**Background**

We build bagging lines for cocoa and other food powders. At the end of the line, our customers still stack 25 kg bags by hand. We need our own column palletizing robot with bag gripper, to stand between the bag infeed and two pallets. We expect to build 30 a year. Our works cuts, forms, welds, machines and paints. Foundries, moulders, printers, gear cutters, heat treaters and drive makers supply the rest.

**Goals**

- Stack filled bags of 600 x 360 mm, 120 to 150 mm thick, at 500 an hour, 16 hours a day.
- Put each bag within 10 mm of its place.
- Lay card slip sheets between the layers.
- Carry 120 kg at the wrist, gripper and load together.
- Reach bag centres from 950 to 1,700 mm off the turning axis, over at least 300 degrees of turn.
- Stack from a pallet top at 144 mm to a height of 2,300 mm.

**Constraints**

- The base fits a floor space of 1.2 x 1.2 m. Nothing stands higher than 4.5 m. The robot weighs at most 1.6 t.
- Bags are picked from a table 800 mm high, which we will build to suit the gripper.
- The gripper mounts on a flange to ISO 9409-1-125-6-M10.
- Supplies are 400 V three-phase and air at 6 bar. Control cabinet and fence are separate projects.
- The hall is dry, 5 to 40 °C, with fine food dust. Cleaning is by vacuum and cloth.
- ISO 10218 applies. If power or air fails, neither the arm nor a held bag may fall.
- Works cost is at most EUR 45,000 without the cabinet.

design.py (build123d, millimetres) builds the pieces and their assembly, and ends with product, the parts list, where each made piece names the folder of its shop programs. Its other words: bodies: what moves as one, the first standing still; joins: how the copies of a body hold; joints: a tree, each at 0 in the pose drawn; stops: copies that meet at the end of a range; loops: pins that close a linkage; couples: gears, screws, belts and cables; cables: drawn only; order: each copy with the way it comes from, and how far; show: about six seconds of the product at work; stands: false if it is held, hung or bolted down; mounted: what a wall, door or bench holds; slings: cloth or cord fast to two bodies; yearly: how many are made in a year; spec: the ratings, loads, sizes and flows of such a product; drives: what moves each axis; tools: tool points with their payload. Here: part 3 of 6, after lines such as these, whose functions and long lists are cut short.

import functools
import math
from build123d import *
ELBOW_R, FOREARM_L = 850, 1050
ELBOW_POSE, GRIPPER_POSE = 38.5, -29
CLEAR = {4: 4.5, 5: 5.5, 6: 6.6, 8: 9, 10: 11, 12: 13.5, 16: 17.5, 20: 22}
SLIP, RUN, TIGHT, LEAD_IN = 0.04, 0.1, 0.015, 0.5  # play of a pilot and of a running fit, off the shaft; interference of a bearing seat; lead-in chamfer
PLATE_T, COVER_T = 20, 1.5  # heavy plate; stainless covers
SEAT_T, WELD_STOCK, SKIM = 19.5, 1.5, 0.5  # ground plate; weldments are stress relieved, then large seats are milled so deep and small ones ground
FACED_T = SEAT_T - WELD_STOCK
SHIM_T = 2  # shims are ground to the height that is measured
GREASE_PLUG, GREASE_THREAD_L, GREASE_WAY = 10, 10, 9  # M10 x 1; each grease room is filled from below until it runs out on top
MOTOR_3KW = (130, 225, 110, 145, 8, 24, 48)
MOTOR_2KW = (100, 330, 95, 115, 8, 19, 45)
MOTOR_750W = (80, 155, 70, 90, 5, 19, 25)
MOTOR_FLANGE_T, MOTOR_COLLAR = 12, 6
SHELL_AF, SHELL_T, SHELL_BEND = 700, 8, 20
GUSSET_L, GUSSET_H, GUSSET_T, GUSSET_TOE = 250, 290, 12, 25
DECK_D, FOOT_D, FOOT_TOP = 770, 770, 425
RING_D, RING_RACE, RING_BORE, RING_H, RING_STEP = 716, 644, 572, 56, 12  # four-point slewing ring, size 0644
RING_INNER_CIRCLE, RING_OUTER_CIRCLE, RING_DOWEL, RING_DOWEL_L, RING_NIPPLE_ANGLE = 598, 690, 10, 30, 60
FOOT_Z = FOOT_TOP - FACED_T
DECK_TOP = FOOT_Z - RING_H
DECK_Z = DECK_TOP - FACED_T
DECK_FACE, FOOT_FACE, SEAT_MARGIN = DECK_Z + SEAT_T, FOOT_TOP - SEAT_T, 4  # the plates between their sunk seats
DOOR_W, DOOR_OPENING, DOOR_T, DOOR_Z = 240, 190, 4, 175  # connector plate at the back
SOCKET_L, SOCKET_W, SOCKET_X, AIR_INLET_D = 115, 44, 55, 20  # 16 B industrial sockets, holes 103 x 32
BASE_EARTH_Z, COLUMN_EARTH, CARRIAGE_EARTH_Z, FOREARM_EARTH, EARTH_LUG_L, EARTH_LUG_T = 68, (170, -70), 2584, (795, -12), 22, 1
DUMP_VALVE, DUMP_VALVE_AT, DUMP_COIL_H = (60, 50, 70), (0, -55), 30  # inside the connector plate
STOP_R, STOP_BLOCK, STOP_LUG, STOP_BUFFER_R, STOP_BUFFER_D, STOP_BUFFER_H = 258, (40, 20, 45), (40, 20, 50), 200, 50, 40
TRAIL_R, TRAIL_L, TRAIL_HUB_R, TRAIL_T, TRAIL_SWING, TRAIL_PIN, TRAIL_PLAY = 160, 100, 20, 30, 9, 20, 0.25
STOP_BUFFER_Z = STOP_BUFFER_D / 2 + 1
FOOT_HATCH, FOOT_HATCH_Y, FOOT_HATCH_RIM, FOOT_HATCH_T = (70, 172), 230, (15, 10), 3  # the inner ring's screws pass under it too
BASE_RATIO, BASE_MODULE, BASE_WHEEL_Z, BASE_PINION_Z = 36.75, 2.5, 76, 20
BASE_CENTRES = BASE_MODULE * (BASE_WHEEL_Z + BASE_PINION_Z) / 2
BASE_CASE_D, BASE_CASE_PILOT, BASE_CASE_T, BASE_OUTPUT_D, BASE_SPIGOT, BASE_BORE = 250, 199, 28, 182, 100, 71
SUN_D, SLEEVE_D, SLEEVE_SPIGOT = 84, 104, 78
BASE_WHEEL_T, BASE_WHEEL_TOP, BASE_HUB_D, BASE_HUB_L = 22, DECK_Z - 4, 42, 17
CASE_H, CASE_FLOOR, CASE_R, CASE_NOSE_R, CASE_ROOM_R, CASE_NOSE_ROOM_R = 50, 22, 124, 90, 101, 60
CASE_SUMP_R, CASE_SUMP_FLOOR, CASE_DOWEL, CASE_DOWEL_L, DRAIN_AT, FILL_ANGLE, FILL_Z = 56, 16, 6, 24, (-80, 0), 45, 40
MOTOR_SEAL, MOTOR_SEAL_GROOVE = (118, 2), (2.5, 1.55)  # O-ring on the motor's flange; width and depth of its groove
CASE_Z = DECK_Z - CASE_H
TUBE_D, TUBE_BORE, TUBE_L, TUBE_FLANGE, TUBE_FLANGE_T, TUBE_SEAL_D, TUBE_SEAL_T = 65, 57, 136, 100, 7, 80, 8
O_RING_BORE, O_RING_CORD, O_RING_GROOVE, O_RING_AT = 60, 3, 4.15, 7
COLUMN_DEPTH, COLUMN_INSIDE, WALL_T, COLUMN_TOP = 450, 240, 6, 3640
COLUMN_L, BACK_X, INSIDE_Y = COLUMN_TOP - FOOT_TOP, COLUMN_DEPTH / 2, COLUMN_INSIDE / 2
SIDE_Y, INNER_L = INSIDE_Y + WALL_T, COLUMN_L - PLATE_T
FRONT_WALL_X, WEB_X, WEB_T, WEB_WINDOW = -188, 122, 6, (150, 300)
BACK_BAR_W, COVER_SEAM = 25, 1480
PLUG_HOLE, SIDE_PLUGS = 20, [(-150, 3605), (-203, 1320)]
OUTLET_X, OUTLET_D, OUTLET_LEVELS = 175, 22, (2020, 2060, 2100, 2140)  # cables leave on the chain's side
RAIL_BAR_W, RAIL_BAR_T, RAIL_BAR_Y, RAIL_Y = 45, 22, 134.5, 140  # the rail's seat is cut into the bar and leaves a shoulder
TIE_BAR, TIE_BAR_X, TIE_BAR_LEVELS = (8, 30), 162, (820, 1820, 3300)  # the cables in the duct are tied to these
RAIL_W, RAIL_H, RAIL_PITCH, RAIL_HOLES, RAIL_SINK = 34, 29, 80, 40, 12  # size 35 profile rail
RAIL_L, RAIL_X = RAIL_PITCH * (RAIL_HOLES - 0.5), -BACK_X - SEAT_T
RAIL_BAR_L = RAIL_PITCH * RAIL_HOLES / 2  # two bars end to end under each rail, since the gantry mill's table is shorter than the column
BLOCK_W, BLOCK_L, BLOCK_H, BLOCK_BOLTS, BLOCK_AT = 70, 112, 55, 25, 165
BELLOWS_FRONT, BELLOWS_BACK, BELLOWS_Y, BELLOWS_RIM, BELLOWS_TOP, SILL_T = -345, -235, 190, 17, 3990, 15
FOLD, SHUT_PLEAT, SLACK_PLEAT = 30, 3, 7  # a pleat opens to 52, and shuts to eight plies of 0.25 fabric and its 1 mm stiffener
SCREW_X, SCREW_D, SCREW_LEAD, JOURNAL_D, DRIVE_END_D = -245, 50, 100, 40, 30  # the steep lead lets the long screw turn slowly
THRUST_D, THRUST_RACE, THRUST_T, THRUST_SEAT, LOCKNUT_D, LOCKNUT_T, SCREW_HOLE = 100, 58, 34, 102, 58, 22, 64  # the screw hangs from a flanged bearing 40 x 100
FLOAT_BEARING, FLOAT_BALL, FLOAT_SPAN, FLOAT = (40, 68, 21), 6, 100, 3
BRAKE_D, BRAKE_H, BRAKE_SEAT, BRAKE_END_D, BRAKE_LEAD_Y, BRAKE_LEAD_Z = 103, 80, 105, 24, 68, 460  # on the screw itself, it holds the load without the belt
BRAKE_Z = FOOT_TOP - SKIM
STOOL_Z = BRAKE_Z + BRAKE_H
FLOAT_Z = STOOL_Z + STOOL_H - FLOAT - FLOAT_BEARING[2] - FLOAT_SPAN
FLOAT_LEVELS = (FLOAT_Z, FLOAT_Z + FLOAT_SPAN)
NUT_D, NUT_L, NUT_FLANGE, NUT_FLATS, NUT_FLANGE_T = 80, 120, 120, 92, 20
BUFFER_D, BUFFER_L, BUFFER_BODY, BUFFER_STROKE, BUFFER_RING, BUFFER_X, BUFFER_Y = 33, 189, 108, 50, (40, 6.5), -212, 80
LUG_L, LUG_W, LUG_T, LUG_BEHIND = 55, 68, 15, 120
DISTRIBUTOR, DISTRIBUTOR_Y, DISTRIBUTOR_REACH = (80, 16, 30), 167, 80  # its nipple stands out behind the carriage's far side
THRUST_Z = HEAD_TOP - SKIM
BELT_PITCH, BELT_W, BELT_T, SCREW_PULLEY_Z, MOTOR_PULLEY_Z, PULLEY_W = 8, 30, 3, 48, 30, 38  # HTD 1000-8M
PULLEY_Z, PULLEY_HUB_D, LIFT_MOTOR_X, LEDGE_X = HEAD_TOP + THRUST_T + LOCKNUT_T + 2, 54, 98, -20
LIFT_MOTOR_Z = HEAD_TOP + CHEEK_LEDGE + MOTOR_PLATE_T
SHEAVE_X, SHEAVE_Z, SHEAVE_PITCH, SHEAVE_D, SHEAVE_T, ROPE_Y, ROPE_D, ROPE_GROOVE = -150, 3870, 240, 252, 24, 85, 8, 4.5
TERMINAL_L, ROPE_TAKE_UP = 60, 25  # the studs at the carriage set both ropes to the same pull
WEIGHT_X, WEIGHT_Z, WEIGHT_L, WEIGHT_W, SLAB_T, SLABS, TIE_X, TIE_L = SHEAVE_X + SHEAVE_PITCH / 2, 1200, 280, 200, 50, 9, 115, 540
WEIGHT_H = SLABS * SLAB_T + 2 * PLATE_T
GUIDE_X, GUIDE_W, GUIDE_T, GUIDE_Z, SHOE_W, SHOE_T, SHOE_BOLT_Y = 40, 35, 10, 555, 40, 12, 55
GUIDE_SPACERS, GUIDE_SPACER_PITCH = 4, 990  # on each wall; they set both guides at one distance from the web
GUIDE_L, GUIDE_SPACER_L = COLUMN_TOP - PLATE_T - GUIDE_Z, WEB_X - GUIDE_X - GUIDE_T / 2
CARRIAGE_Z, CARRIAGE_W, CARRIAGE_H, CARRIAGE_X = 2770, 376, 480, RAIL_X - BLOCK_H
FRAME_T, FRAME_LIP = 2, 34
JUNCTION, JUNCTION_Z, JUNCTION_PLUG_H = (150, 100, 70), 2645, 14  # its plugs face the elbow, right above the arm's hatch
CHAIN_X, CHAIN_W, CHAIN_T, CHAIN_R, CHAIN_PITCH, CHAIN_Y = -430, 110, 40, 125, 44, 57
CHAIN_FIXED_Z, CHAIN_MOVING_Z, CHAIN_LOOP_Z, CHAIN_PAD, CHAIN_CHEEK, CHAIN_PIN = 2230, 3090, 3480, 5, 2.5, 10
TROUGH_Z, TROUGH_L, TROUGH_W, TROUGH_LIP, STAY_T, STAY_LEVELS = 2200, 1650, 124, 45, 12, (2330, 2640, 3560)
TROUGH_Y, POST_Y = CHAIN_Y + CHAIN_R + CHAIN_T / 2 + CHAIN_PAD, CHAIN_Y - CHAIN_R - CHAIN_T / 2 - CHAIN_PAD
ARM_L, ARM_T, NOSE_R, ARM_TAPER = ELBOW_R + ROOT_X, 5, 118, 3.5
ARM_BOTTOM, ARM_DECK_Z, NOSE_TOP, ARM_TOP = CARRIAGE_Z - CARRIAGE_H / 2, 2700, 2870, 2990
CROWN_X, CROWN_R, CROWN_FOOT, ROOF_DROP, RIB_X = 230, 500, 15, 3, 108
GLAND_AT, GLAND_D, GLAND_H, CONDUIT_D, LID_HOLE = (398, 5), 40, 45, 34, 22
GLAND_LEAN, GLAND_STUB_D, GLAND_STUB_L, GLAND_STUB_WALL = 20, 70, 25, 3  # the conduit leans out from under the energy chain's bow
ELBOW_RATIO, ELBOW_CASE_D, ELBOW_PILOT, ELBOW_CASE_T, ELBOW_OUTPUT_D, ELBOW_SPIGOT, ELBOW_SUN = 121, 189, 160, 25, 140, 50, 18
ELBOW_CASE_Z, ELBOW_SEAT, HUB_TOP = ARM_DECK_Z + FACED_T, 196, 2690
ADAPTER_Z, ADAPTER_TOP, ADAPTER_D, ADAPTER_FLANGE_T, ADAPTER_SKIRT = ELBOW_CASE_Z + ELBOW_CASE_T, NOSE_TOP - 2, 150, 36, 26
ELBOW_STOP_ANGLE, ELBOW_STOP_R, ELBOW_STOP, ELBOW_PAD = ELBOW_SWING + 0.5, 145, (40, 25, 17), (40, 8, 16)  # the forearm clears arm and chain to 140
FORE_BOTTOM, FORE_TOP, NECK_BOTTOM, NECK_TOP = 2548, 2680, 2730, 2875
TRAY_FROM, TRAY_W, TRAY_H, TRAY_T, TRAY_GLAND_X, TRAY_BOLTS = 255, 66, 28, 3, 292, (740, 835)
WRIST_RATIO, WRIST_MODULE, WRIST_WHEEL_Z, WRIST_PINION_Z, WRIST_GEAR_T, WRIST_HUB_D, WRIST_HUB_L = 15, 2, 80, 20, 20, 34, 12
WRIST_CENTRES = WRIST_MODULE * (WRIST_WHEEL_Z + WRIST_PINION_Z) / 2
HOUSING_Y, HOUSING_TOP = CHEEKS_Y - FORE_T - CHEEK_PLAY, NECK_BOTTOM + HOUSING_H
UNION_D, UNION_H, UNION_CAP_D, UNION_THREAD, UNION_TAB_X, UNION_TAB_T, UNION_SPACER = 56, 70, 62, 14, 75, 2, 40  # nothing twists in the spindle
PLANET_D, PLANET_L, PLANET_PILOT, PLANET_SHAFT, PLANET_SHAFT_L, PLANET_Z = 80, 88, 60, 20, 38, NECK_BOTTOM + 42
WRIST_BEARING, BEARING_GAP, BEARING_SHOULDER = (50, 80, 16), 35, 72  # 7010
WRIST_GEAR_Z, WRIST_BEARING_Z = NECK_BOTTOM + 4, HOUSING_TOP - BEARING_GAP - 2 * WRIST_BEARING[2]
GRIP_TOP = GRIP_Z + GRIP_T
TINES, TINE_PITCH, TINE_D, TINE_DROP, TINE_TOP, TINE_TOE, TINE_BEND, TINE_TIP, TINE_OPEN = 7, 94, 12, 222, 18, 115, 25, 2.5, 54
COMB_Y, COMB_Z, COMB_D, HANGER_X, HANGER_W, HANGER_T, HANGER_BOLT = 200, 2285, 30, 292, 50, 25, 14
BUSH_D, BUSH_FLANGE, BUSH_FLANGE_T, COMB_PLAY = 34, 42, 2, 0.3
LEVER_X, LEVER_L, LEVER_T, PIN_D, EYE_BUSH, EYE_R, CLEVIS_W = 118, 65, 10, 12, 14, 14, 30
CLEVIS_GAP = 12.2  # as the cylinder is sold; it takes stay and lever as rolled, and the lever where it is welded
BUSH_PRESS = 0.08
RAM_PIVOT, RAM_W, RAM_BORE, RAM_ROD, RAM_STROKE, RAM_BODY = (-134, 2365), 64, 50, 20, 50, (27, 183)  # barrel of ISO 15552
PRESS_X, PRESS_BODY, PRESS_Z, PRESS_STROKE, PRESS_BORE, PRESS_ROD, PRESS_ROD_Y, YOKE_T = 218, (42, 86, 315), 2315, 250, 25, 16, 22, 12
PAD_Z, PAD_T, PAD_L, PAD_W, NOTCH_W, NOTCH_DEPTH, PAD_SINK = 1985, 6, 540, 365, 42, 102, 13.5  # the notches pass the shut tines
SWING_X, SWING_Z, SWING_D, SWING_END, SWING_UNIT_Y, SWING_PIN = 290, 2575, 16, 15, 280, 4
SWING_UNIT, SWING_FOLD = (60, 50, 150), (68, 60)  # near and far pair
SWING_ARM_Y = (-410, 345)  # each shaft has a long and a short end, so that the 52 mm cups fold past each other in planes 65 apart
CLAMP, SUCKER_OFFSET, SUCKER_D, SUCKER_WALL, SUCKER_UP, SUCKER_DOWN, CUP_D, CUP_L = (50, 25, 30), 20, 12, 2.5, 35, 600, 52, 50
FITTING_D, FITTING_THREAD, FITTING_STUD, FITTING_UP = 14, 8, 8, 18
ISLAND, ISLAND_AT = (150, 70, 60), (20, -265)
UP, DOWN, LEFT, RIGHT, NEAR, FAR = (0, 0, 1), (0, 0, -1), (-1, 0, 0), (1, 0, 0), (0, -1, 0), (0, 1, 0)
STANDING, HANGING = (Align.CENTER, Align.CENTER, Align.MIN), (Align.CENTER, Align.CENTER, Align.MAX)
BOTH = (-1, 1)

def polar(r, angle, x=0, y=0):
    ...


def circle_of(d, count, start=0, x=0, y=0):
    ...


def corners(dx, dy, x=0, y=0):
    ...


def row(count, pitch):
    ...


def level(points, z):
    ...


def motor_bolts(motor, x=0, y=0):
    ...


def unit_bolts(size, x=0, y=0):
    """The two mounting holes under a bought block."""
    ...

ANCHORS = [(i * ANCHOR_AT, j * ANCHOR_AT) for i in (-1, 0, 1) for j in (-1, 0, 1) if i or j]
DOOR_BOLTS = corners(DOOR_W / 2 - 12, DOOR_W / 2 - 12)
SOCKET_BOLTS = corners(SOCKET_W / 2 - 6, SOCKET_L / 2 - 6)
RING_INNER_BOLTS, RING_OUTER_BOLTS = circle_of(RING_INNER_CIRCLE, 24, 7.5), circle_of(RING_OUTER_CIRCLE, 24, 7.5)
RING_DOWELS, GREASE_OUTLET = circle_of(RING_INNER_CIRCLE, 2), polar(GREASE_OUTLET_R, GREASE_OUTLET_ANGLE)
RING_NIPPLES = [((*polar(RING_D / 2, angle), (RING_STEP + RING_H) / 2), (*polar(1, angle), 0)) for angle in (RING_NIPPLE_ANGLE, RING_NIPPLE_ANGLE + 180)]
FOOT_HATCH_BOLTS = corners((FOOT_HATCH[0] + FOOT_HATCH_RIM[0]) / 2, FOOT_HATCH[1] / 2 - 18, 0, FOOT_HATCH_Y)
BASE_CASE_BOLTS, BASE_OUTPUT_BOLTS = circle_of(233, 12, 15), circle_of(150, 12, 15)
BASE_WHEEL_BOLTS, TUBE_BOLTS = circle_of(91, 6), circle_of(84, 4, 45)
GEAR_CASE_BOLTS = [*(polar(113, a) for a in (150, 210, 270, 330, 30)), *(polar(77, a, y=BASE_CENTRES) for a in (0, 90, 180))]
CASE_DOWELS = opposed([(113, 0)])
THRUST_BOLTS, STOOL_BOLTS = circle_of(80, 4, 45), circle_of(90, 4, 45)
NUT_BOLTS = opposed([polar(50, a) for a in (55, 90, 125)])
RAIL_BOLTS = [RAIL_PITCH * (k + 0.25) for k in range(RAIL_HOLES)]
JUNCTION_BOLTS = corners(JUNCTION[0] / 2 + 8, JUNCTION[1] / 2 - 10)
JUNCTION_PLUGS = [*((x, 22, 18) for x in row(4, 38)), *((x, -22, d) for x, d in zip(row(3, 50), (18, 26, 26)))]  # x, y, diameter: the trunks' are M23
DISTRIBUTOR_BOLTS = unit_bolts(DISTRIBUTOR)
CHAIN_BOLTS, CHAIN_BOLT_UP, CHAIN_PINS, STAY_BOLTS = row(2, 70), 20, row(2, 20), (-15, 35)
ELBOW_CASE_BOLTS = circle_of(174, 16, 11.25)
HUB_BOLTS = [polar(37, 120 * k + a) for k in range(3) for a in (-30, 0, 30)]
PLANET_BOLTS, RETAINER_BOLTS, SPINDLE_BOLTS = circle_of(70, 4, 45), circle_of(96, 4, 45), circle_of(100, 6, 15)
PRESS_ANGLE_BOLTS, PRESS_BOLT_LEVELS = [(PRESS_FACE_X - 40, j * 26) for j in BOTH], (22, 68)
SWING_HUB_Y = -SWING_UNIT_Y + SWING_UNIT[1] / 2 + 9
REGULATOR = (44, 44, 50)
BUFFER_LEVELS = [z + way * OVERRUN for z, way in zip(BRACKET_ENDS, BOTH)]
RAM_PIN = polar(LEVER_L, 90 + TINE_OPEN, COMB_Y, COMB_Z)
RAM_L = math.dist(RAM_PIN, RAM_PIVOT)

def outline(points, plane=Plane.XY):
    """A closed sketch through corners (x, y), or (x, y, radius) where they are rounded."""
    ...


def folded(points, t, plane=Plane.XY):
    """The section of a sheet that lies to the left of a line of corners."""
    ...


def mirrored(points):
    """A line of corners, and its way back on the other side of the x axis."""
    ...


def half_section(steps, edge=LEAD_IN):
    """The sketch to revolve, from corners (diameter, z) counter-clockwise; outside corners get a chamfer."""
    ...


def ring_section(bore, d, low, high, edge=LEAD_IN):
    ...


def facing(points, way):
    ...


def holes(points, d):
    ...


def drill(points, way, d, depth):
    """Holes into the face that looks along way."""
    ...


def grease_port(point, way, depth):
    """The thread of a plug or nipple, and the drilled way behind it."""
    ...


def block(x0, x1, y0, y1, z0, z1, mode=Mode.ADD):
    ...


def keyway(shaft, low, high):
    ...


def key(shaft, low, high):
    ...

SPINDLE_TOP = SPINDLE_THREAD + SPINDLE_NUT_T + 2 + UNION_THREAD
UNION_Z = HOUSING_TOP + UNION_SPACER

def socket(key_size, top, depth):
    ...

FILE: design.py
def make_slewing_inner():
    with BuildPart() as ring:
        revolve(ring_section(RING_BORE, RING_RACE, 0, RING_H - RING_STEP, 1), Axis.Z)
        with Locations((0, 0, RING_H / 2)):
            Torus(RING_RACE / 2, 10)  # the row of balls
        drill(level(RING_INNER_BOLTS, RING_H - RING_STEP), UP, CLEAR[12], RING_H)
        drill(level(RING_INNER_BOLTS, RING_H - RING_STEP), UP, 20, 12)
        drill(level(RING_DOWELS, 0), DOWN, RING_DOWEL, RING_DOWEL_L / 2 + 1)  # true to the race
    return ring.part


def make_slewing_outer():
    with BuildPart() as ring:
        revolve(ring_section(RING_RACE + RUN, RING_D, RING_STEP, RING_H, 1), Axis.Z)
        with Locations((0, 0, RING_H / 2)):
            Torus(RING_RACE / 2, 10 + RUN / 2, mode=Mode.SUBTRACT)
        drill(level(RING_OUTER_BOLTS, RING_H), UP, 12, 26)
        for point, way in RING_NIPPLES:
            grease_port(point, way, (RING_D - RING_RACE) / 2)
    return ring.part


def make_base_reducer_case():
    bore, pilot = BASE_OUTPUT_D + RUN, BASE_CASE_PILOT - SLIP
    with BuildPart() as case:
        revolve(half_section([(bore, -12), (pilot, -12), (pilot, 0), (BASE_CASE_D, 0), (BASE_CASE_D, BASE_CASE_T), (206, BASE_CASE_T), (206, 48), (bore, 48), (bore, 26.1), (bore + 12, 26.1), (bore + 12, 5.9), (bore, 5.9)]), Axis.Z)
        drill(level(BASE_CASE_BOLTS, BASE_CASE_T), UP, CLEAR[10], BASE_CASE_T)
    return case.part


def make_base_reducer_output():
    """Carrier and output flange, with the three spur gears on their crankshafts."""
    d, spigot, face, top = BASE_OUTPUT_D, BASE_SPIGOT - SLIP, RING_H - SHIM_T, RING_H + 6
    with BuildPart() as output:
        revolve(half_section([(SUN_D + RUN, -3), (d, -3), (d, 6), (d + 12, 6), (d + 12, 26), (d, 26), (d, face), (spigot, face), (spigot, top), (TUBE_SEAL_D, top), (TUBE_SEAL_D, top - TUBE_SEAL_T), (BASE_BORE, top - TUBE_SEAL_T), (BASE_BORE, 16.1), (SUN_D + 10 + RUN, 16.1), (SUN_D + 10 + RUN, 7.9), (SUN_D + RUN, 7.9)]), Axis.Z)
        with Locations(*level(circle_of(SUN_D + 48, 3), -3)):
            add(make_planet(23.5, 8))
        drill(level(BASE_OUTPUT_BOLTS, face), UP, 12, 24)
        drill([(*GREASE_OUTLET, face)], UP, GREASE_WAY, face + 3)
    return output.part


def make_planet(r, thick):
    with BuildPart() as planet:
        revolve(half_section([(0, -thick), (0.5 * r, -thick), (0.5 * r, 2 - thick), (1.3 * r, 2 - thick), (1.3 * r, -thick), (2 * r, -thick), (2 * r, -1), (0.5 * r, -1), (0.5 * r, 0), (0, 0)], 0), Axis.Z)
    return planet.part


def make_base_reducer_input():
    seat, spigot = BASE_WHEEL_TOP - DECK_TOP, SLEEVE_SPIGOT - SLIP
    with BuildPart() as sleeve:
        revolve(half_section([(BASE_BORE, seat - 10), (spigot, seat - 10), (spigot, seat), (SLEEVE_D, seat), (SLEEVE_D, -12), (SUN_D, -12), (SUN_D, 8), (SUN_D + 10, 8), (SUN_D + 10, 16), (BASE_BORE, 16)]), Axis.Z)
        drill(level(BASE_WHEEL_BOLTS, seat), DOWN, 6, 11.5)
    return sleeve.part


def make_elbow_reducer_case():
    bore, pilot, low = ELBOW_OUTPUT_D + RUN, ELBOW_PILOT - SLIP, -FACED_T - 3
    with BuildPart() as case:
        revolve(half_section([(bore, low), (pilot, low), (pilot, 0), (ELBOW_CASE_D, 0), (ELBOW_CASE_D, ELBOW_CASE_T), (pilot, ELBOW_CASE_T), (pilot, ELBOW_CASE_T + 10), (bore, ELBOW_CASE_T + 10), (bore, 22.1), (bore + 12, 22.1), (bore + 12, 1.9), (bore, 1.9)]), Axis.Z)
        drill(level(ELBOW_CASE_BOLTS, ELBOW_CASE_T), UP, CLEAR[8], ELBOW_CASE_T)
    return case.part


def make_elbow_reducer_output():
    d, face, top = ELBOW_OUTPUT_D, HUB_TOP - ELBOW_CASE_Z, ELBOW_CASE_T + 10
    with BuildPart() as output:
        revolve(half_section([(ELBOW_SPIGOT, face), (d, face), (d, 2), (d + 12, 2), (d + 12, 22), (d, 22), (d, top), (ELBOW_SUN + 6, top), (ELBOW_SUN + 6, face + 8), (ELBOW_SPIGOT, face + 8)]), Axis.Z)
        with Locations(*facing(level(circle_of(ELBOW_SUN + 61, 3, 60), top), DOWN)):
            add(make_planet(30, 10))
        drill(level(circle_of(ELBOW_SUN + 61, 3, 60), face), DOWN, 22, 14)  # crankshaft bores
        drill(level(HUB_BOLTS, face), DOWN, 12, 24)
    return output.part


def make_elbow_reducer_input():
    """The input gear, keyed on the motor's shaft; z as the motor's."""
    shaft, out = MOTOR_2KW[5:]
    reach = ADAPTER_TOP - ADAPTER_Z - 9
    with BuildPart() as gear:
        revolve(half_section([(shaft, MOTOR_COLLAR), (38, MOTOR_COLLAR), (38, out + 20), (ELBOW_SUN, out + 34), (ELBOW_SUN, reach), (0, reach), (0, out + 2), (shaft, out + 2)]), Axis.Z)
        keyway(shaft, MOTOR_COLLAR, out + 2)
        drill([(-19, 0, 24)], LEFT, 6, 19)
    return gear.part


def make_planetary_case():
    """z = 0 is the output face; the motor sits on top."""
    frame, _, pilot, _, screw, shaft, out = MOTOR_750W
    with BuildPart() as case:
        revolve(half_section([(0, -3), (PLANET_PILOT - SLIP, -3), (PLANET_PILOT - SLIP, 0), (PLANET_D, 0), (PLANET_D, PLANET_L - 20), (0, PLANET_L - 20)]), Axis.Z)
        with BuildSketch(Plane.XY.offset(PLANET_L - 20)):
            RectangleRounded(frame, frame, frame / 14)
        extrude(amount=20)
        revolve(half_section([(0, -3), (25 + RUN, -3), (25 + RUN, 14), (56 + RUN, 14), (56 + RUN, 54), (34 + RUN, 54), (34 + RUN, PLANET_L - 4), (pilot, PLANET_L - 4), (pilot, PLANET_L), (0, PLANET_L)], 0), Axis.Z, mode=Mode.SUBTRACT)
        drill(level(PLANET_BOLTS, 0), DOWN, 6, 12)
        drill(level(motor_bolts(MOTOR_750W), PLANET_L), UP, screw, 12)
    return case.part


def make_planetary_output():
    top = WRIST_GEAR_Z + WRIST_GEAR_T + 1 + WRIST_HUB_L - PLANET_Z
    with BuildPart() as output:
        revolve(half_section([(0, -PLANET_SHAFT_L), (PLANET_SHAFT - 0.02, -PLANET_SHAFT_L), (PLANET_SHAFT - 0.02, top), (25, top), (25, 14.1), (56, 14.1), (56, 53.9), (0, 53.9)]), Axis.Z)
        key(PLANET_SHAFT, 2 - PLANET_SHAFT_L, top - 2)
    return output.part


def make_planetary_input():
    """The sun gear's clamping hub; z as the motor's."""
    shaft, out = MOTOR_750W[5:]
    with BuildPart() as hub:
        revolve(half_section([(shaft, MOTOR_COLLAR), (34, MOTOR_COLLAR), (34, PLANET_L - 54), (0, PLANET_L - 54), (0, out + 1), (shaft, out + 1)]), Axis.Z)
        keyway(shaft, MOTOR_COLLAR, out + 1)
    return hub.part


def rail_section(grow=0):
    half = RAIL_W / 2 + grow
    return outline(mirrored([(0, -half), (-8, -half), (-12, 4 - half), (-17, 4 - half), (-21, -half), (3 - RAIL_H - grow, -half), (-RAIL_H - grow, 3 - half)]))


def make_rail():
    with BuildPart() as rail:
        extrude(rail_section(), RAIL_L)
        drill([(-RAIL_H, 0, z) for z in RAIL_BOLTS], LEFT, CLEAR[8], RAIL_H)
        drill([(-RAIL_H, 0, z) for z in RAIL_BOLTS], LEFT, 14, RAIL_SINK)
    return rail.part


def make_ball_block():
    with BuildPart() as runner:
        block(-BLOCK_H, -7.5, -BLOCK_W / 2, BLOCK_W / 2, -40, 40)
        block(3 - BLOCK_H, -7.5, 1 - BLOCK_W / 2, BLOCK_W / 2 - 1, -BLOCK_L / 2, BLOCK_L / 2)
        extrude(rail_section(0.04), BLOCK_L, both=True, mode=Mode.SUBTRACT)
        drill([(-BLOCK_H, y, z) for y, z in corners(BLOCK_BOLTS, BLOCK_BOLTS)], LEFT, 8, 13)
    return runner.part


SCREW_FOOT, SCREW_NECK, SCREW_TOP = BRAKE_Z + 15, FLOAT_Z - LOCKNUT_T - 2, PULLEY_Z + PULLEY_W - 0.5


def make_ball_screw():
    """Its ball tracks are not drawn"""
    low, high, end = FLOAT_LEVELS[1] + FLOAT_BEARING[2], THRUST_Z, BRAKE_END_D - 0.02
    with BuildPart() as screw:
        revolve(half_section([(0, SCREW_FOOT), (end, SCREW_FOOT), (end, SCREW_NECK), (JOURNAL_D, SCREW_NECK), (JOURNAL_D, low), (SCREW_D, low), (SCREW_D, high), (JOURNAL_D, high), (JOURNAL_D, PULLEY_Z), (DRIVE_END_D - 0.02, PULLEY_Z), (DRIVE_END_D - 0.02, SCREW_TOP), (0, SCREW_TOP)]), Axis.Z)
        key(DRIVE_END_D, PULLEY_Z + 2, SCREW_TOP - 2)
        key(BRAKE_END_D, SCREW_FOOT + 5, STOOL_Z - 10)
        drill([(0, 0, SCREW_TOP)], UP, 10, 22)
    return screw.part


def make_ball_nut():
    with BuildPart() as nut:
        revolve(half_section([(SCREW_D + RUN, -NUT_FLANGE_T), (NUT_FLANGE, -NUT_FLANGE_T), (NUT_FLANGE, 0), (NUT_D - SLIP, 0), (NUT_D - SLIP, NUT_L - NUT_FLANGE_T), (SCREW_D + RUN, NUT_L - NUT_FLANGE_T)], 1), Axis.Z)
        Box(NUT_FLATS, 2 * NUT_FLANGE, 2 * NUT_L, mode=Mode.INTERSECT)
        drill(level(NUT_BOLTS, 0), UP, CLEAR[10], NUT_FLANGE_T)
    return nut.part


def make_thrust_outer():
    with BuildPart() as ring:
        revolve(half_section([(THRUST_RACE + RUN, 1), (SCREW_HOLE, 1), (SCREW_HOLE, 0), (THRUST_D, 0), (THRUST_D, THRUST_T), (SCREW_HOLE, THRUST_T), (SCREW_HOLE, THRUST_T - 1), (THRUST_RACE + RUN, THRUST_T - 1)]), Axis.Z)
        drill(level(THRUST_BOLTS, 0), DOWN, CLEAR[8], THRUST_T)
    return ring.part


def make_floating_inner():
    bore, _, wide = FLOAT_BEARING
    with BuildPart() as ring:
        revolve(ring_section(bore, THRUST_RACE, 0, wide), Axis.Z)
        with Locations(*[(0, 0, wide / 2 + z) for z in row(2, wide / 2)]):
            Torus(THRUST_RACE / 2, FLOAT_BALL / 2)  # two rows of balls
    return ring.part


def make_floating_outer():
    _, d, wide = FLOAT_BEARING
    with BuildPart() as ring:
        revolve(ring_section(THRUST_RACE + RUN, d, 0, wide), Axis.Z)
        with Locations(*[(0, 0, wide / 2 + z) for z in row(2, wide / 2)]):
            Torus(THRUST_RACE / 2, (FLOAT_BALL + RUN) / 2, mode=Mode.SUBTRACT)
    return ring.part


BRAKE_HUB_D, BRAKE_DISC_D, BRAKE_DISCS = 40, 72, [(46, 54), (58, 66)]


def make_screw_brake():
    """Magnet, springs and encoder in one case; the stool stands on its spigot."""
    bore, room, spigot = BRAKE_HUB_D + RUN, BRAKE_DISC_D + 2, FLOAT_BEARING[1] - SLIP / 2
    with BuildPart() as brake:
        revolve(half_section([(bore, 0), (BRAKE_D, 0), (BRAKE_D, BRAKE_H), (spigot, BRAKE_H), (spigot, BRAKE_H + 3), (bore, BRAKE_H + 3)]), Axis.Z)
        for low, high in BRAKE_DISCS:
            revolve(ring_section(0, room, low - RUN, high + RUN, 0), Axis.Z, mode=Mode.SUBTRACT)
        with Locations((0, 0, BRAKE_LEAD_Z - BRAKE_Z)):
            block(-10, 10, BRAKE_D / 2 - 4, BRAKE_LEAD_Y + 10, -10, 10)  # angled plug
        drill(level(STOOL_BOLTS, 0), DOWN, CLEAR[6], BRAKE_H)
    return brake.part


def make_screw_brake_hub():
    with BuildPart() as hub:
        revolve(ring_section(BRAKE_END_D, BRAKE_HUB_D, SCREW_FOOT - BRAKE_Z, BRAKE_H - 5), Axis.Z)
        for low, high in BRAKE_DISCS:
            revolve(ring_section(BRAKE_END_D, BRAKE_DISC_D, low, high), Axis.Z)
        keyway(BRAKE_END_D, 0, BRAKE_H)
    return hub.part


def make_shock_absorber():
    """z = 0 is the face of its button; the rod is drawn out, in one with the threaded body"""
    neck = BUFFER_BODY - BUFFER_L
    with BuildPart() as shock:
        revolve(half_section([(0, -BUFFER_L), (BUFFER_D, -BUFFER_L), (BUFFER_D, neck), (12, neck), (12, neck + BUFFER_STROKE), (25, neck + BUFFER_STROKE), (25, 0), (0, 0)]), Axis.Z)
    return shock.part


def make_distributor():
    long, wide, high = DISTRIBUTOR
    with BuildPart() as distributor:
        Box(long, wide, high, align=STANDING)
        revolve(half_section([(0, high), (10, high), (10, DISTRIBUTOR_REACH - 8), (5, DISTRIBUTOR_REACH - 6), (6.5, DISTRIBUTOR_REACH - 3), (4, DISTRIBUTOR_REACH), (0, DISTRIBUTOR_REACH)], 0), Axis.Z)
        drill(level(DISTRIBUTOR_BOLTS, 0), DOWN, CLEAR[5], high)
    return distributor.part


def make_grease_nipple():
    with BuildPart() as nipple:
        revolve(half_section([(0, -6), (GREASE_PLUG, -6), (GREASE_PLUG, 0), (7, 0), (7, 5), (5, 7), (6.5, 10), (4, 13), (0, 13)], 0), Axis.Z)
        extrude(socket(11, 4, 4), 4)
    return nipple.part


def make_elbow_pad():
    with BuildPart() as pad:
        Box(*ELBOW_PAD, align=STANDING)
    return pad.part


def make_rotary_union():
    """The stator; its springy tab only keeps it from turning."""
    with BuildPart() as stator:
        with BuildSketch():
            with Locations((UNION_TAB_X / 2, 0)):
                SlotCenterToCenter(UNION_TAB_X, 14)
            holes([(UNION_TAB_X, 0)], CLEAR[5])
        extrude(amount=UNION_TAB_T)
        revolve(ring_section(0, UNION_D, 0, UNION_H, 1), Axis.Z)
        revolve(half_section([(0, 0), (24 + RUN, 0), (24 + RUN, 10 - RUN), (34 + RUN, 10 - RUN), (34 + RUN, UNION_H - 10 + RUN), (0, UNION_H - 10 + RUN)], 0), Axis.Z, mode=Mode.SUBTRACT)
    return stator.part


def make_rotary_union_rotor():
    """Its cap is screwed down on the spindle's end; z as the stator's."""
    end, thread = WRIST_GEAR_Z + SPINDLE_TOP - UNION_Z, WRIST_BEARING[0]
    with BuildPart() as rotor:
        revolve(half_section([(0, end), (thread, end), (thread, end - UNION_THREAD), (UNION_CAP_D, end - UNION_THREAD), (UNION_CAP_D, -1), (24, -1), (24, 10), (34, 10), (34, UNION_H - 10), (0, UNION_H - 10)]), Axis.Z)
    return rotor.part


def pulley_r(teeth):
    return teeth * BELT_PITCH / math.tau - 0.69


def make_pulley(teeth, bore, with_hub):
    r, rim = pulley_r(teeth), (PULLEY_W - BELT_W - 1) / 2
    with BuildPart() as pulley:
        with BuildSketch():
            Circle(r)
            holes(circle_of(2 * r - 2, teeth), 5.2)
        extrude(amount=PULLEY_W)
        for low in (0, PULLEY_W - rim):
            revolve(ring_section(0, 2 * r + 8, low, low + rim, 0), Axis.Z)
        if with_hub:
            hub_top = LIFT_MOTOR_Z - MOTOR_COLLAR - PULLEY_Z
            revolve(ring_section(0, PULLEY_HUB_D, PULLEY_W, hub_top, 0), Axis.Z)
            drill([(-PULLEY_HUB_D / 2, 0, (PULLEY_W + hub_top) / 2)], LEFT, 6, PULLEY_HUB_D / 2)
        drill([(0, 0, 0)], DOWN, bore, 2 * PULLEY_W)
        keyway(bore, 0, 2 * PULLEY_W)
    return pulley.part


def make_belt():
    """Its teeth are not drawn"""
    span, large, small = LIFT_MOTOR_X - SCREW_X, pulley_r(SCREW_PULLEY_Z), pulley_r(MOTOR_PULLEY_Z)
    wrap = math.degrees(math.acos((large - small) / span))
    with BuildPart() as belt:
        with BuildSketch():
            for grow, mode in ((BELT_T, Mode.ADD), (0, Mode.SUBTRACT)):
                with BuildLine():
                    ThreePointArc(polar(large + grow, wrap), (-large - grow, 0), polar(large + grow, -wrap))
                    ThreePointArc(polar(small + grow, wrap, span), (span + small + grow, 0), polar(small + grow, -wrap, span))
                    for side in BOTH:
                        Line(polar(large + grow, side * wrap), polar(small + grow, side * wrap, span))
                make_face(mode=mode)
        extrude(amount=BELT_W)
    return belt.part


def make_stud_part(stud, stud_l, steps):
    """A round part on a threaded stud that points down."""
    with BuildPart() as part:
        revolve(half_section([(0, -stud_l), (stud, -stud_l), (stud, 0), *steps]), Axis.Z)
    return part.part


def make_gland():
    with BuildPart() as gland:
        revolve(half_section([(GLAND_D - 8, -13), (GLAND_D, -13), (GLAND_D, 0), (54, 0), (54, 10), (48, 10), (48, GLAND_H), (CONDUIT_D + 2, GLAND_H), (CONDUIT_D + 2, 14), (GLAND_D - 8, 14)], 1), Axis.Z)
    return gland.part


def make_socket():
    with BuildPart() as plug:
        with BuildSketch():
            RectangleRounded(SOCKET_W, SOCKET_L, 4)
            holes(SOCKET_BOLTS, CLEAR[4])
        extrude(amount=4)
        block(-17, 17, -41, 41, -16, 28)
        block(-14, 14, -38, 38, 12, 28, Mode.SUBTRACT)
        block(9, 14, 28, 38, 12, 26)  # key
    return plug.part


def make_junction_box():
    wide, high, deep = JUNCTION
    with BuildPart() as box:
        with BuildSketch():
            RectangleRounded(wide + 32, high, 4)
            holes(JUNCTION_BOLTS, CLEAR[6])
        extrude(amount=4)
        with BuildSketch():
            RectangleRounded(wide, high, 8)
        extrude(amount=deep)
        for x, y, d in JUNCTION_PLUGS:
            with Locations((x, y, deep)):
                Cylinder(d / 2, JUNCTION_PLUG_H, align=STANDING)  # keyed plugs
    return box.part


def bellows_section(inset, t, z):
    front, half = BELLOWS_FRONT + inset, BELLOWS_Y - inset
    return folded(mirrored([(BELLOWS_BACK, half), (front, half)]), t, Plane.XY.offset(z))


def make_bellows(length, pleats, open_pleats, stacked):
    """The stiffeners that guide each pleat on the rails are not drawn"""
    shut = pleats - open_pleats
    pitches = [stacked] * shut + [(length - 2 * FRAME_T - shut * stacked) / open_pleats] * open_pleats
    folds = [(0, FRAME_T)]
    for pitch in pitches:
        z = folds[-1][1]
        folds += [(math.sqrt(FOLD**2 - (pitch / 2) ** 2), z + pitch / 2), (0, z + pitch)]
    with BuildPart() as bellows:
        loft([bellows_section(inset, COVER_T, z) for inset, z in folds], ruled=True)
        for z in (0, length - FRAME_T):
            extrude(bellows_section(0, BELLOWS_RIM + COVER_T, z), FRAME_T)
    return bellows.part


def make_energy_chain():
    """Its hinged links are drawn as one thin-walled piece"""
    out, fixed, moving = CHAIN_R + CHAIN_T / 2, CHAIN_Y + CHAIN_R, CHAIN_Y - CHAIN_R
    top, half = CHAIN_LOOP_Z + out, CHAIN_W / 2
    line = [(CHAIN_Y + out, CHAIN_FIXED_Z), (CHAIN_Y + out, top, out), (CHAIN_Y - out, top, out), (CHAIN_Y - out, CHAIN_MOVING_Z)]
    rise, bow, fall = CHAIN_LOOP_Z - CHAIN_FIXED_Z, math.pi * CHAIN_R, CHAIN_LOOP_Z - CHAIN_MOVING_Z

    def link(s, across):
        turn = math.degrees(min(max(s - rise, 0), bow) / CHAIN_R)
        y, z = polar(CHAIN_R + across, turn, CHAIN_Y, CHAIN_LOOP_Z)
        return Location((y, z + min(s - rise, 0) - max(s - rise - bow, 0)), turn)

    stations = [CHAIN_PITCH * k for k in range(1, int((rise + bow + fall) / CHAIN_PITCH))]
    with BuildPart() as chain:
        for x in (-half, half - CHAIN_CHEEK):
            extrude(folded(line, CHAIN_T, Plane.YZ.offset(x)), CHAIN_CHEEK)
        with BuildSketch(Plane.YZ):
            with Locations(*[link(s, side * CHAIN_T / 2) for s in stations for side in BOTH]):
                Rectangle(8, 6)
        extrude(amount=half, both=True, mode=Mode.SUBTRACT)
        with BuildSketch(Plane.YZ):
            with Locations(*[link(s + CHAIN_PITCH / 2, side * (CHAIN_T / 2 - 1.5)) for s in stations[:-1] for side in BOTH]):
                Rectangle(1.6, 34)
        extrude(amount=half - 1, both=True)
        drill([(half, y, end + CHAIN_BOLT_UP + z) for y, end in ((fixed, CHAIN_FIXED_Z), (moving, CHAIN_MOVING_Z)) for z in CHAIN_PINS], RIGHT, CHAIN_PIN, CHAIN_W)
    return chain.part


def make_chain_bracket():
    """The chain's last link snaps over two pins a side, so that it cannot pivot; y = 0 is the face that it is screwed down on."""
    half, pins = CHAIN_W / 2 - CHAIN_CHEEK, -CHAIN_PAD - CHAIN_T / 2
    with BuildPart() as bracket:
        extrude(folded([(half, pins - CHAIN_T / 2), (half, 0), (-half, 0), (-half, pins - CHAIN_T / 2)], 6), CHAIN_BOLT_UP, both=True)
        block(-half, half, -11, 0, -CHAIN_BOLT_UP, CHAIN_BOLT_UP)
        with Locations(*facing([(half, pins, z) for z in CHAIN_PINS], RIGHT), *facing([(-half, pins, z) for z in CHAIN_PINS], LEFT)):
            Cylinder(CHAIN_PIN / 2, 0.8, align=STANDING)
        drill([(x, 0, 0) for x in CHAIN_BOLTS], FAR, 6, 11)
    return bracket.part


def make_bush():
    with BuildPart() as bush:
        revolve(half_section([(COMB_D + RUN, -HANGER_T), (BUSH_D + BUSH_PRESS, -HANGER_T), (BUSH_D + BUSH_PRESS, 0), (BUSH_FLANGE, 0), (BUSH_FLANGE, BUSH_FLANGE_T), (COMB_D + RUN, BUSH_FLANGE_T)]), Axis.Z)
    return bush.part


def clevis(at, root, tip, floor):
    half = CLEVIS_W / 2
    block(-half, half, -EYE_R, EYE_R, root, tip)
    block(-CLEVIS_GAP / 2, CLEVIS_GAP / 2, -EYE_R, EYE_R, floor, tip, Mode.SUBTRACT)
    drill([(half, 0, at)], RIGHT, PIN_D, CLEVIS_W)


PISTON_T, RAM_ROOM = 20, 70


def make_ram_barrel():
    back, front = RAM_BODY
    with BuildPart() as barrel:
        clevis(0, back, -EYE_R, back - 4)
        for across, r, low, high in ((RAM_W, 5, back, back + 30), (RAM_W - 4, 10, back + 30, front - 30), (RAM_W, 5, front - 30, front)):
            with BuildSketch(Plane.XY.offset(low)):
                RectangleRounded(across, across, r)
            extrude(amount=high - low)
        drill([(0, 0, RAM_ROOM)], DOWN, RAM_BORE, RAM_STROKE + PISTON_T)
        drill([(0, 0, RAM_ROOM)], DOWN, RAM_ROD + RUN, front)
    return barrel.part


def make_ram_rod():
    neck, piston = RAM_L - 64, RAM_BORE - RUN
    with BuildPart() as rod:
        clevis(RAM_L, neck, RAM_L + EYE_R, RAM_L - 24)
        revolve(half_section([(0, RAM_ROOM), (piston, RAM_ROOM), (piston, RAM_ROOM + PISTON_T), (RAM_ROD, RAM_ROOM + PISTON_T), (RAM_ROD, neck), (0, neck)], 0), Axis.Z)
    return rod.part

SHOULDER_SCREW = {PIN_D: (10, 14, 18, 8, 6), TRAIL_PIN: (16, 22, 30, 14, 10)}  # ISO 7379: thread, its length, head, its height, key


def make_shoulder_screw(size, length):
    d, (thread, thread_l, head, high, key_size) = size - SLIP, SHOULDER_SCREW[size]
    with BuildPart() as screw:
        revolve(half_section([(0, -length - thread_l), (thread, -length - thread_l), (thread, -length), (d, -length), (d, 0), (head, 0), (head, high), (0, high)], 0.4), Axis.Z)
        extrude(socket(key_size, high, key_size - 1), key_size - 1, mode=Mode.SUBTRACT)
    return screw.part


PRESS_ROOM, PRESS_RODS = 25, [(0, j * PRESS_ROD_Y) for j in BOTH]


def make_press_barrel():
    deep, wide, high = PRESS_BODY
    with BuildPart() as barrel:
        with BuildSketch():
            RectangleRounded(deep, wide, 4)
            with Locations(*[(deep / 2, y) for y in row(2, 26)]):
                Rectangle(6, 5, mode=Mode.SUBTRACT)  # slots of the reed switches
        extrude(amount=high)
        drill(level(PRESS_RODS, PRESS_ROOM), DOWN, PRESS_BORE, PRESS_STROKE + PISTON_T)
        drill(level(PRESS_RODS, 0), DOWN, PRESS_ROD + RUN, PRESS_ROOM)
        drill([(-deep / 2, 0, GRIP_TOP + z - PRESS_Z) for z in PRESS_BOLT_LEVELS], LEFT, 8, 14)
    return barrel.part


def make_press_rods():
    low, piston = PAD_Z + PAD_T - PRESS_Z, PRESS_BORE - RUN
    with BuildPart() as rods:
        with BuildSketch(Plane.XY.offset(low)):
            RectangleRounded(PRESS_BODY[0] - 8, PRESS_BODY[1] - 10, 4)
        extrude(amount=YOKE_T)
        with Locations(*level(PRESS_RODS, low)):
            Cylinder(PRESS_ROD / 2, PRESS_ROOM - low, align=STANDING)
        with Locations(*level(PRESS_RODS, PRESS_ROOM)):
            Cylinder(piston / 2, PISTON_T, align=STANDING)
        drill(level(PRESS_RODS, low), DOWN, 6, 14)
    return rods.part


def footed_block(size, r=3):
    """A bought block with two threads in its underside."""
    with BuildSketch() as plan:
        RectangleRounded(size[0], size[1], r)
    extrude(plan.sketch, size[2])
    drill(level(unit_bolts(size), 0), DOWN, 6, 12)


def make_swing_case():
    wide, deep, high = SWING_UNIT
    with BuildPart() as case:
        footed_block(SWING_UNIT)
        block(-wide, wide, -6, 6, high - 14, high, Mode.SUBTRACT)  # between the two rack pistons' stroke screws
        drill([(0, deep / 2, SWING_Z - GRIP_TOP)], FAR, 28 + RUN, deep)
        drill([(0, 12.1, SWING_Z - GRIP_TOP)], FAR, 42, 24.2)
    return case.part


def make_swing_pinion():
    """z along the shaft, from the middle of the case."""
    half, hub = SWING_UNIT[1] / 2, SWING_HUB_Y + SWING_UNIT_Y
    with BuildPart() as pinion:
        revolve(half_section([(SWING_D, -half), (28, -half), (28, -12), (40, -12), (40, 12), (28, 12), (28, hub + 7), (SWING_D, hub + 7)]), Axis.Z)
        drill([(0, 14, hub)], FAR, SWING_PIN, 28)
    return pinion.part


def make_pillow_block():
    wide, high = SWING_UNIT[0], SWING_Z - GRIP_TOP
    with BuildPart() as pillow:
        footed_block((wide, 32, 16))
        with BuildSketch(Plane.XZ):
            with Locations((0, high)):
                Circle(27)
            Polygon((-22, 16), (22, 16), (26, high), (-26, high), align=None)
        extrude(amount=14, both=True)
        drill([(0, 14, high)], FAR, SWING_D + 0.06, 28)
    return pillow.part


def make_cup():
    with BuildPart() as cup:
        revolve(half_section([(CUP_D - 8, -CUP_L + 14), (CUP_D - 4, -CUP_L + 14), (CUP_D - 10, -28), (CUP_D, -20), (CUP_D - 5, -14), (CUP_D, -8), (CUP_D - 12, 4), (24, 8), (22, 16), (SUCKER_D - 0.4, 16), (SUCKER_D - 0.4, 0), (7, 0), (7, -6), (CUP_D - 18, -10), (CUP_D - 16, -28)], 0), Axis.Z)
    return cup.part


def make_valve_island():
    long, wide, high = ISLAND
    with BuildPart() as island:
        footed_block((long, wide, 24))
        for x in row(6, 20):
            block(x - 9, x + 9, 3 - wide / 2, wide / 2 - 3, 24, high - 10)
            with Locations(*[(x, y, high - 10) for y in row(2, 30)]):
                Cylinder(6.5, 10, align=STANDING)
    return island.part


def make_footed_unit(size, ports):
    with BuildPart() as unit:
        footed_block((*size[:2], size[2] - 10))
        with Locations(*[(x, 0, size[2] - 10) for x in row(ports, size[0] / (ports + 0.5))]):
            Cylinder(6.5, 10, align=STANDING)
    return unit.part


def make_dump_valve():
    wide, deep, high = DUMP_VALVE
    with BuildPart() as valve:
        footed_block(DUMP_VALVE)
        with Locations(*[(x, 0, high) for x in row(2, wide / 2)]):
            Box(wide / 2 - 4, deep - 14, DUMP_COIL_H, align=STANDING)  # a solenoid for each channel
        with Locations(*facing([(wide / 2, 0, high - 15)], RIGHT)):
            Cylinder(9, 25, align=STANDING)  # silencer
    return valve.part


def make_regulator():
    wide, _, high = REGULATOR
    with BuildPart() as regulator:
        footed_block(REGULATOR)
        with Locations((0, 0, high)):
            Cylinder(16, 38, align=STANDING)
        with Locations(Plane((0, -wide / 2, high - 20), z_dir=NEAR)):
            Cylinder(18, 16, align=STANDING)  # gauge
    return regulator.part


def make_rope_end(stud_l):
    return make_stud_part(12, stud_l, [(19, 0), (19, 14), (15, 14), (15, TERMINAL_L), (0, TERMINAL_L)])


def barb(hole, wall):
    """The corners of a rubber shank that catches behind the wall."""
    return [(hole - 1, -wall - 3), (hole + 1.6, -wall), (hole, -wall), (hole, 0)]


def make_grommet(hole, wall):
    with BuildPart() as grommet:
        revolve(half_section([(hole - 4, -wall - 3), *barb(hole, wall), (hole + 6, 0), (hole + 6, 3), (hole - 4, 3)]), Axis.Z)
    return grommet.part


def make_side_plug():
    with BuildPart() as plug:
        revolve(half_section([(0, -WALL_T - 3), *barb(PLUG_HOLE, WALL_T), (28, 0), (26, 6), (0, 7)]), Axis.Z)
    return plug.part


def make_hose_fitting():
    """z = 0 is the end of the suction arm's tube."""
    with BuildPart() as fitting:
        revolve(half_section([(5, -FITTING_STUD), (FITTING_THREAD, -FITTING_STUD), (FITTING_THREAD, 0), (FITTING_D, 0), (FITTING_D, 7), (12, 9), (12, FITTING_UP), (6, FITTING_UP), (6, 2), (5, 2)], 0), Axis.Z)
    return fitting.part


# ======================================================================== where each copy stands


def at(x=0, y=0, z=0, turn=0):
    return Location((x, y, z), (0, 0, turn))


def standing(origin, z_dir, x_dir):
    return Plane(origin, x_dir=x_dir, z_dir=z_dir).location


def heads(points, way, frame=Location()):
    """Screws and pins whose heads look along way."""
    return [frame * place for place in facing(points, way)]


def within(frames, *places):
    return [frame * place for frame in frames for place in places]


ARM = at(-ELBOW_R)
FOREARM = ARM * at(turn=180 + ELBOW_POSE)
WRIST = FOREARM * at(FOREARM_L)
GRIPPER = at(WRIST.position.X, WRIST.position.Y, turn=GRIPPER_POSE)
HALVES = [GRIPPER, GRIPPER * at(turn=180)]
DOOR = standing((0, SHELL_AF / 2, DOOR_Z), FAR, LEFT)
BASE_MOTOR = at(0, BASE_CENTRES, CASE_Z, 90)
BASE_ROTOR = BASE_MOTOR * at(turn=180 / BASE_PINION_Z)
LIFT_MOTOR = standing((LIFT_MOTOR_X, 0, LIFT_MOTOR_Z), DOWN, RIGHT)
ELBOW_MOTOR = ARM * standing((0, 0, ADAPTER_TOP), DOWN, RIGHT)
GEARBOX = WRIST * at(-WRIST_CENTRES, 0, PLANET_Z)
WRIST_MOTOR = GEARBOX * standing((0, 0, PLANET_L), DOWN, LEFT)
WRIST_PINION = WRIST * at(-WRIST_CENTRES, 0, WRIST_GEAR_Z, 180 / WRIST_PINION_Z)
CARRIAGE = standing((CARRIAGE_X, 0, CARRIAGE_Z), LEFT, NEAR)
JUNCTION_PLACE = CARRIAGE * at(0, JUNCTION_Z - CARRIAGE_Z, SEAT_T)
FRAMES = [at(z=CARRIAGE_Z + CARRIAGE_H / 2), standing((0, 0, ARM_BOTTOM), DOWN, RIGHT)]
COVERS = [at(0, CARRIAGE_W / 2, CARRIAGE_Z), standing((0, -CARRIAGE_W / 2, CARRIAGE_Z), DOWN, RIGHT)]
ROOF_Z = ARM_TOP - ROOF_DROP
SHEAVES = [standing((SHEAVE_X, j * ROPE_Y, SHEAVE_Z), (0, j, 0), RIGHT) for j in BOTH]
GLAND_STUB = ARM * Location((*GLAND_AT, ROOF_Z), (0, -GLAND_LEAN, 0))
GLANDS = [GLAND_STUB * at(z=GLAND_STUB_L + ARM_T), FOREARM * at(TRAY_GLAND_X, 0, NECK_TOP + TRAY_H)]
SHOES = [at(GUIDE_X, 0, WEIGHT_Z + WEIGHT_H), standing((GUIDE_X, 0, WEIGHT_Z), DOWN, RIGHT)]
COMBS = within(HALVES, Location((0, COMB_Y, COMB_Z), (TINE_OPEN, 0, 0)))
RAMS = within(HALVES, standing((LEVER_X, *RAM_PIVOT), (0, RAM_PIN[0] - RAM_PIVOT[0], RAM_PIN[1] - RAM_PIVOT[1]), RIGHT))
SWINGS = [half * Location((SWING_X, 0, SWING_Z), (0, fold, 0)) for half, fold in zip(HALVES, SWING_FOLD)]
CLAMPS = within(SWINGS, *(at(0, y) for y in SWING_ARM_Y))
BASE_EARTH = standing((0, SHELL_AF / 2 - SHELL_T, BASE_EARTH_Z), NEAR, LEFT)
FOOT_EARTH = at(*COLUMN_EARTH, FOOT_TOP, 90)
CARRIAGE_EARTH = CARRIAGE * at(0, CARRIAGE_EARTH_Z - CARRIAGE_Z, SEAT_T)
NECK_EARTH = FOREARM * at(*FOREARM_EARTH, NECK_TOP, 180)
FILL_WAY = (*polar(1, FILL_ANGLE), 0)
DUMP = DOOR * standing((*DUMP_VALVE_AT, 0), DOWN, RIGHT)
TRAIL = at(-TRAIL_R, 0, DECK_FACE, 180)
BUFFERS = [place for z, way in zip(BUFFER_LEVELS, (UP, DOWN)) for place in heads([(BUFFER_X, j * BUFFER_Y, z) for j in BOTH], way)]
DISTRIBUTOR_PLACE = standing((CARRIAGE_X, DISTRIBUTOR_Y, CARRIAGE_Z), RIGHT, UP)
ELBOW_ENDS = [(j, ARM * at(z=ARM_DECK_Z - ELBOW_STOP[2], turn=180 + j * ELBOW_STOP_ANGLE)) for j in BOTH]
WRIST_BEARINGS = [WRIST * at(z=z) for z in (WRIST_BEARING_Z, HOUSING_TOP - WRIST_BEARING[2])]

PLACES = {
    "base": {
        "Floor plate": [at()],
        "Anchor": heads(level(ANCHORS, PLATE_T), UP),
        "Pedestal front": [at(z=PLATE_T, turn=180)],
        "Pedestal back": [at(z=PLATE_T)],
        "Gusset": [at(turn=45 + 90 * k) * standing((SHELL_AF / 2, GUSSET_T / 2, PLATE_T), NEAR, RIGHT) for k in range(4)],
        "Deck": [at(z=DECK_Z)],
        "Stop lug": [at(-STOP_BUFFER_R, j * (TRAIL_HUB_R + STOP_BUFFER_H + STOP_LUG[1] / 2), DECK_FACE) for j in BOTH],
        "Stop buffer": [place for j in BOTH for place in heads([(-STOP_BUFFER_R, j * (TRAIL_HUB_R + STOP_BUFFER_H), DECK_FACE + STOP_BUFFER_Z)], (0, -j, 0))],
        "Stop pin": [TRAIL * at(z=TRAIL_T + TRAIL_PLAY)],
        "Base earth lug": [BASE_EARTH],
        "Base earth screw": [BASE_EARTH * at(z=EARTH_LUG_T)],
        "Connector plate": [DOOR],
        "Connector plate screw": heads(level(DOOR_BOLTS, DOOR_T), UP, DOOR),
        "Socket": [DOOR * at(j * SOCKET_X, 0, DOOR_T) for j in BOTH],
        "Socket screw": heads([(x + j * SOCKET_X, y, DOOR_T + 4) for j in BOTH for x, y in SOCKET_BOLTS], UP, DOOR),
        "Air inlet": [DOOR * at(z=DOOR_T)],
        "Air inlet nut": [DOOR * at(z=-6)],
        "Dump valve": [DUMP],
        "Dump valve screw": heads(level(unit_bolts(DUMP_VALVE, *DUMP_VALVE_AT), DOOR_T), UP, DOOR),
        "Slewing ring inner": [at(z=DECK_TOP)],
        "Ring dowel": heads(level(RING_DOWELS, DECK_TOP - RING_DOWEL_L / 2), UP),
        "Inner ring screw": heads(level(RING_INNER_BOLTS, FOOT_Z - RING_STEP - 12), UP),
        "Base reducer case": [at(z=DECK_TOP)],
        "Base reducer screw": heads(level(BASE_CASE_BOLTS, DECK_TOP + BASE_CASE_T), UP),
        "Gear case": [at(z=CASE_Z)],
        "Gear case screw": heads(level(GEAR_CASE_BOLTS, CASE_Z), DOWN),
        "Gear case dowel": heads(level(CASE_DOWELS, DECK_Z - 10), UP),
        "Grease plug": heads([(*DRAIN_AT, CASE_Z)], DOWN) + heads([(*polar(CASE_NOSE_R - 1, FILL_ANGLE, y=BASE_CENTRES), CASE_Z + FILL_Z)], FILL_WAY),
        "Motor O-ring": [BASE_MOTOR * at(z=MOTOR_SEAL_GROOVE[1] / 2)],
        "Cable tube": [at(z=CASE_Z)],
        "Tube O-ring": [at(z=CASE_Z + O_RING_AT)],
        "Tube screw": heads(level(TUBE_BOLTS, CASE_Z - TUBE_FLANGE_T), DOWN),
        "Base motor": [BASE_MOTOR],
        "Base motor screw": heads(level(motor_bolts(MOTOR_3KW), -MOTOR_FLANGE_T), DOWN, BASE_MOTOR),
    },
    "stop lever": {"Deck stop": [TRAIL]},
    "base rotor": {
        "Base motor rotor": [BASE_ROTOR],
        "Base pinion": [BASE_ROTOR * at(z=MOTOR_COLLAR)],
        "Base pinion screw": heads([(-MOTOR_3KW[5] / 2 - 8 + 0.01, 0, MOTOR_COLLAR + BASE_HUB_L / 2)], LEFT, BASE_ROTOR),
    },
    "base input": {
        "Base reducer input": [at(z=DECK_TOP)],
        "Base wheel": [at(z=BASE_WHEEL_TOP - BASE_WHEEL_T)],
        "Base wheel screw": heads(level(BASE_WHEEL_BOLTS, BASE_WHEEL_TOP - BASE_WHEEL_T), DOWN),
    },
    "column": {
        "Bellows lower": [at(z=FOOT_TOP + SILL_T)],
        "Bellows upper": [at(z=CARRIAGE_Z + CARRIAGE_H / 2 + FRAME_T)],
        "Energy chain": [at(CHAIN_X)],
        "Slewing ring outer": [at(z=DECK_TOP)],
        "Ring nipple": [place for point, way in RING_NIPPLES for place in heads([point], way, at(z=DECK_TOP))],
        "Base reducer output": [at(z=DECK_TOP)],
        "Tube seal": [at(z=FOOT_Z + 6 - TUBE_SEAL_T)],
        "Foot": [at(z=FOOT_FACE)],
        "Foot stop": [at(STOP_R, 0, FOOT_FACE - STOP_BLOCK[2])],
        "Foot hatch": [at(z=FOOT_TOP)],
        "Foot hatch screw": heads(level(FOOT_HATCH_BOLTS, FOOT_TOP + FOOT_HATCH_T), UP),
        "Outlet plug": [at(*GREASE_OUTLET, FOOT_TOP)],
        "Output shim": [at(z=FOOT_Z - SHIM_T)],
        "Column earth lug": [FOOT_EARTH],
        "Column earth screw": [FOOT_EARTH * at(z=EARTH_LUG_T)],
        "Outer ring screw": heads(level(RING_OUTER_BOLTS, FOOT_TOP), UP),
        "Base output screw": heads(level(BASE_OUTPUT_BOLTS, FOOT_TOP), UP),
        "Column side": [at(0, -INSIDE_Y - WALL_T / 2, FOOT_TOP)],
        "Column chain side": [at(0, INSIDE_Y + WALL_T / 2, FOOT_TOP)],
        "Column front": [at(FRONT_WALL_X + WALL_T / 2, 0, FOOT_TOP)],
        "Column web": [standing((WEB_X, 0, FOOT_TOP + k * INNER_L / 4), RIGHT, FAR) for k in (1, 3)],
        "Rail bar": [standing((RAIL_X, j * RAIL_Y, COLUMN_TOP - RAIL_BAR_L + z), (0, 0, j), RIGHT) for z in row(2, RAIL_BAR_L) for j in BOTH],
        "Tie bar": [at(TIE_BAR_X, 0, z) for z in TIE_BAR_LEVELS],
        "Back bar": [at(BACK_X - COVER_T - WALL_T / 2, j * (INSIDE_Y - BACK_BAR_W / 2), FOOT_TOP) for j in BOTH],
        "Weight guide": [at(GUIDE_X, j * (INSIDE_Y - GUIDE_W / 2), GUIDE_Z) for j in BOTH],
        "Guide spacer": [at(WEB_X - GUIDE_SPACER_L / 2, j * (INSIDE_Y - TIE_BAR[0] / 2), GUIDE_Z + GUIDE_L / 2 + z) for j in BOTH for z in row(GUIDE_SPACERS, GUIDE_SPACER_PITCH)],
        "Weight rest": [at(WEIGHT_X, j * (INSIDE_Y - GUIDE_W / 2), FOOT_TOP) for j in BOTH],
        "Top frame": [at(z=COLUMN_TOP - PLATE_T)],
        "Buffer lug": [standing((FRONT_WALL_X, j * INSIDE_Y, z + end * (LUG_BEHIND + LUG_T / 2)), (0, 0, j), RIGHT) for z, end in zip(BUFFER_LEVELS, BOTH) for j in BOTH],
        "Buffer": BUFFERS,
        "Buffer ring": within(BUFFERS, at(z=-LUG_BEHIND), standing((0, 0, -LUG_BEHIND - LUG_T), DOWN, RIGHT)),
        "Bellows sill": [at(z=FOOT_TOP)],
        "Trough stay": [at(z=z) for z in STAY_LEVELS],
        "Chain trough": [at(CHAIN_X, TROUGH_Y, TROUGH_Z)],
        "Trough screw": heads([(CHAIN_X + x, TROUGH_Y, z + STAY_T / 2) for x in STAY_BOLTS for z in STAY_LEVELS], NEAR),
        "Chain foot": [at(CHAIN_X, TROUGH_Y, CHAIN_FIXED_Z + CHAIN_BOLT_UP)],
        "Chain foot screw": heads([(CHAIN_X + x, TROUGH_Y + FRAME_T, CHAIN_FIXED_Z + CHAIN_BOLT_UP) for x in CHAIN_BOLTS], FAR),
        "Side plug": heads([(x, -SIDE_Y, z) for x, z in SIDE_PLUGS], NEAR),
        "Grommet": heads([(OUTLET_X, SIDE_Y, z) for z in OUTLET_LEVELS], FAR),
        "Brake grommet": heads([(FRONT_WALL_X, BRAKE_LEAD_Y, BRAKE_LEAD_Z)], LEFT),
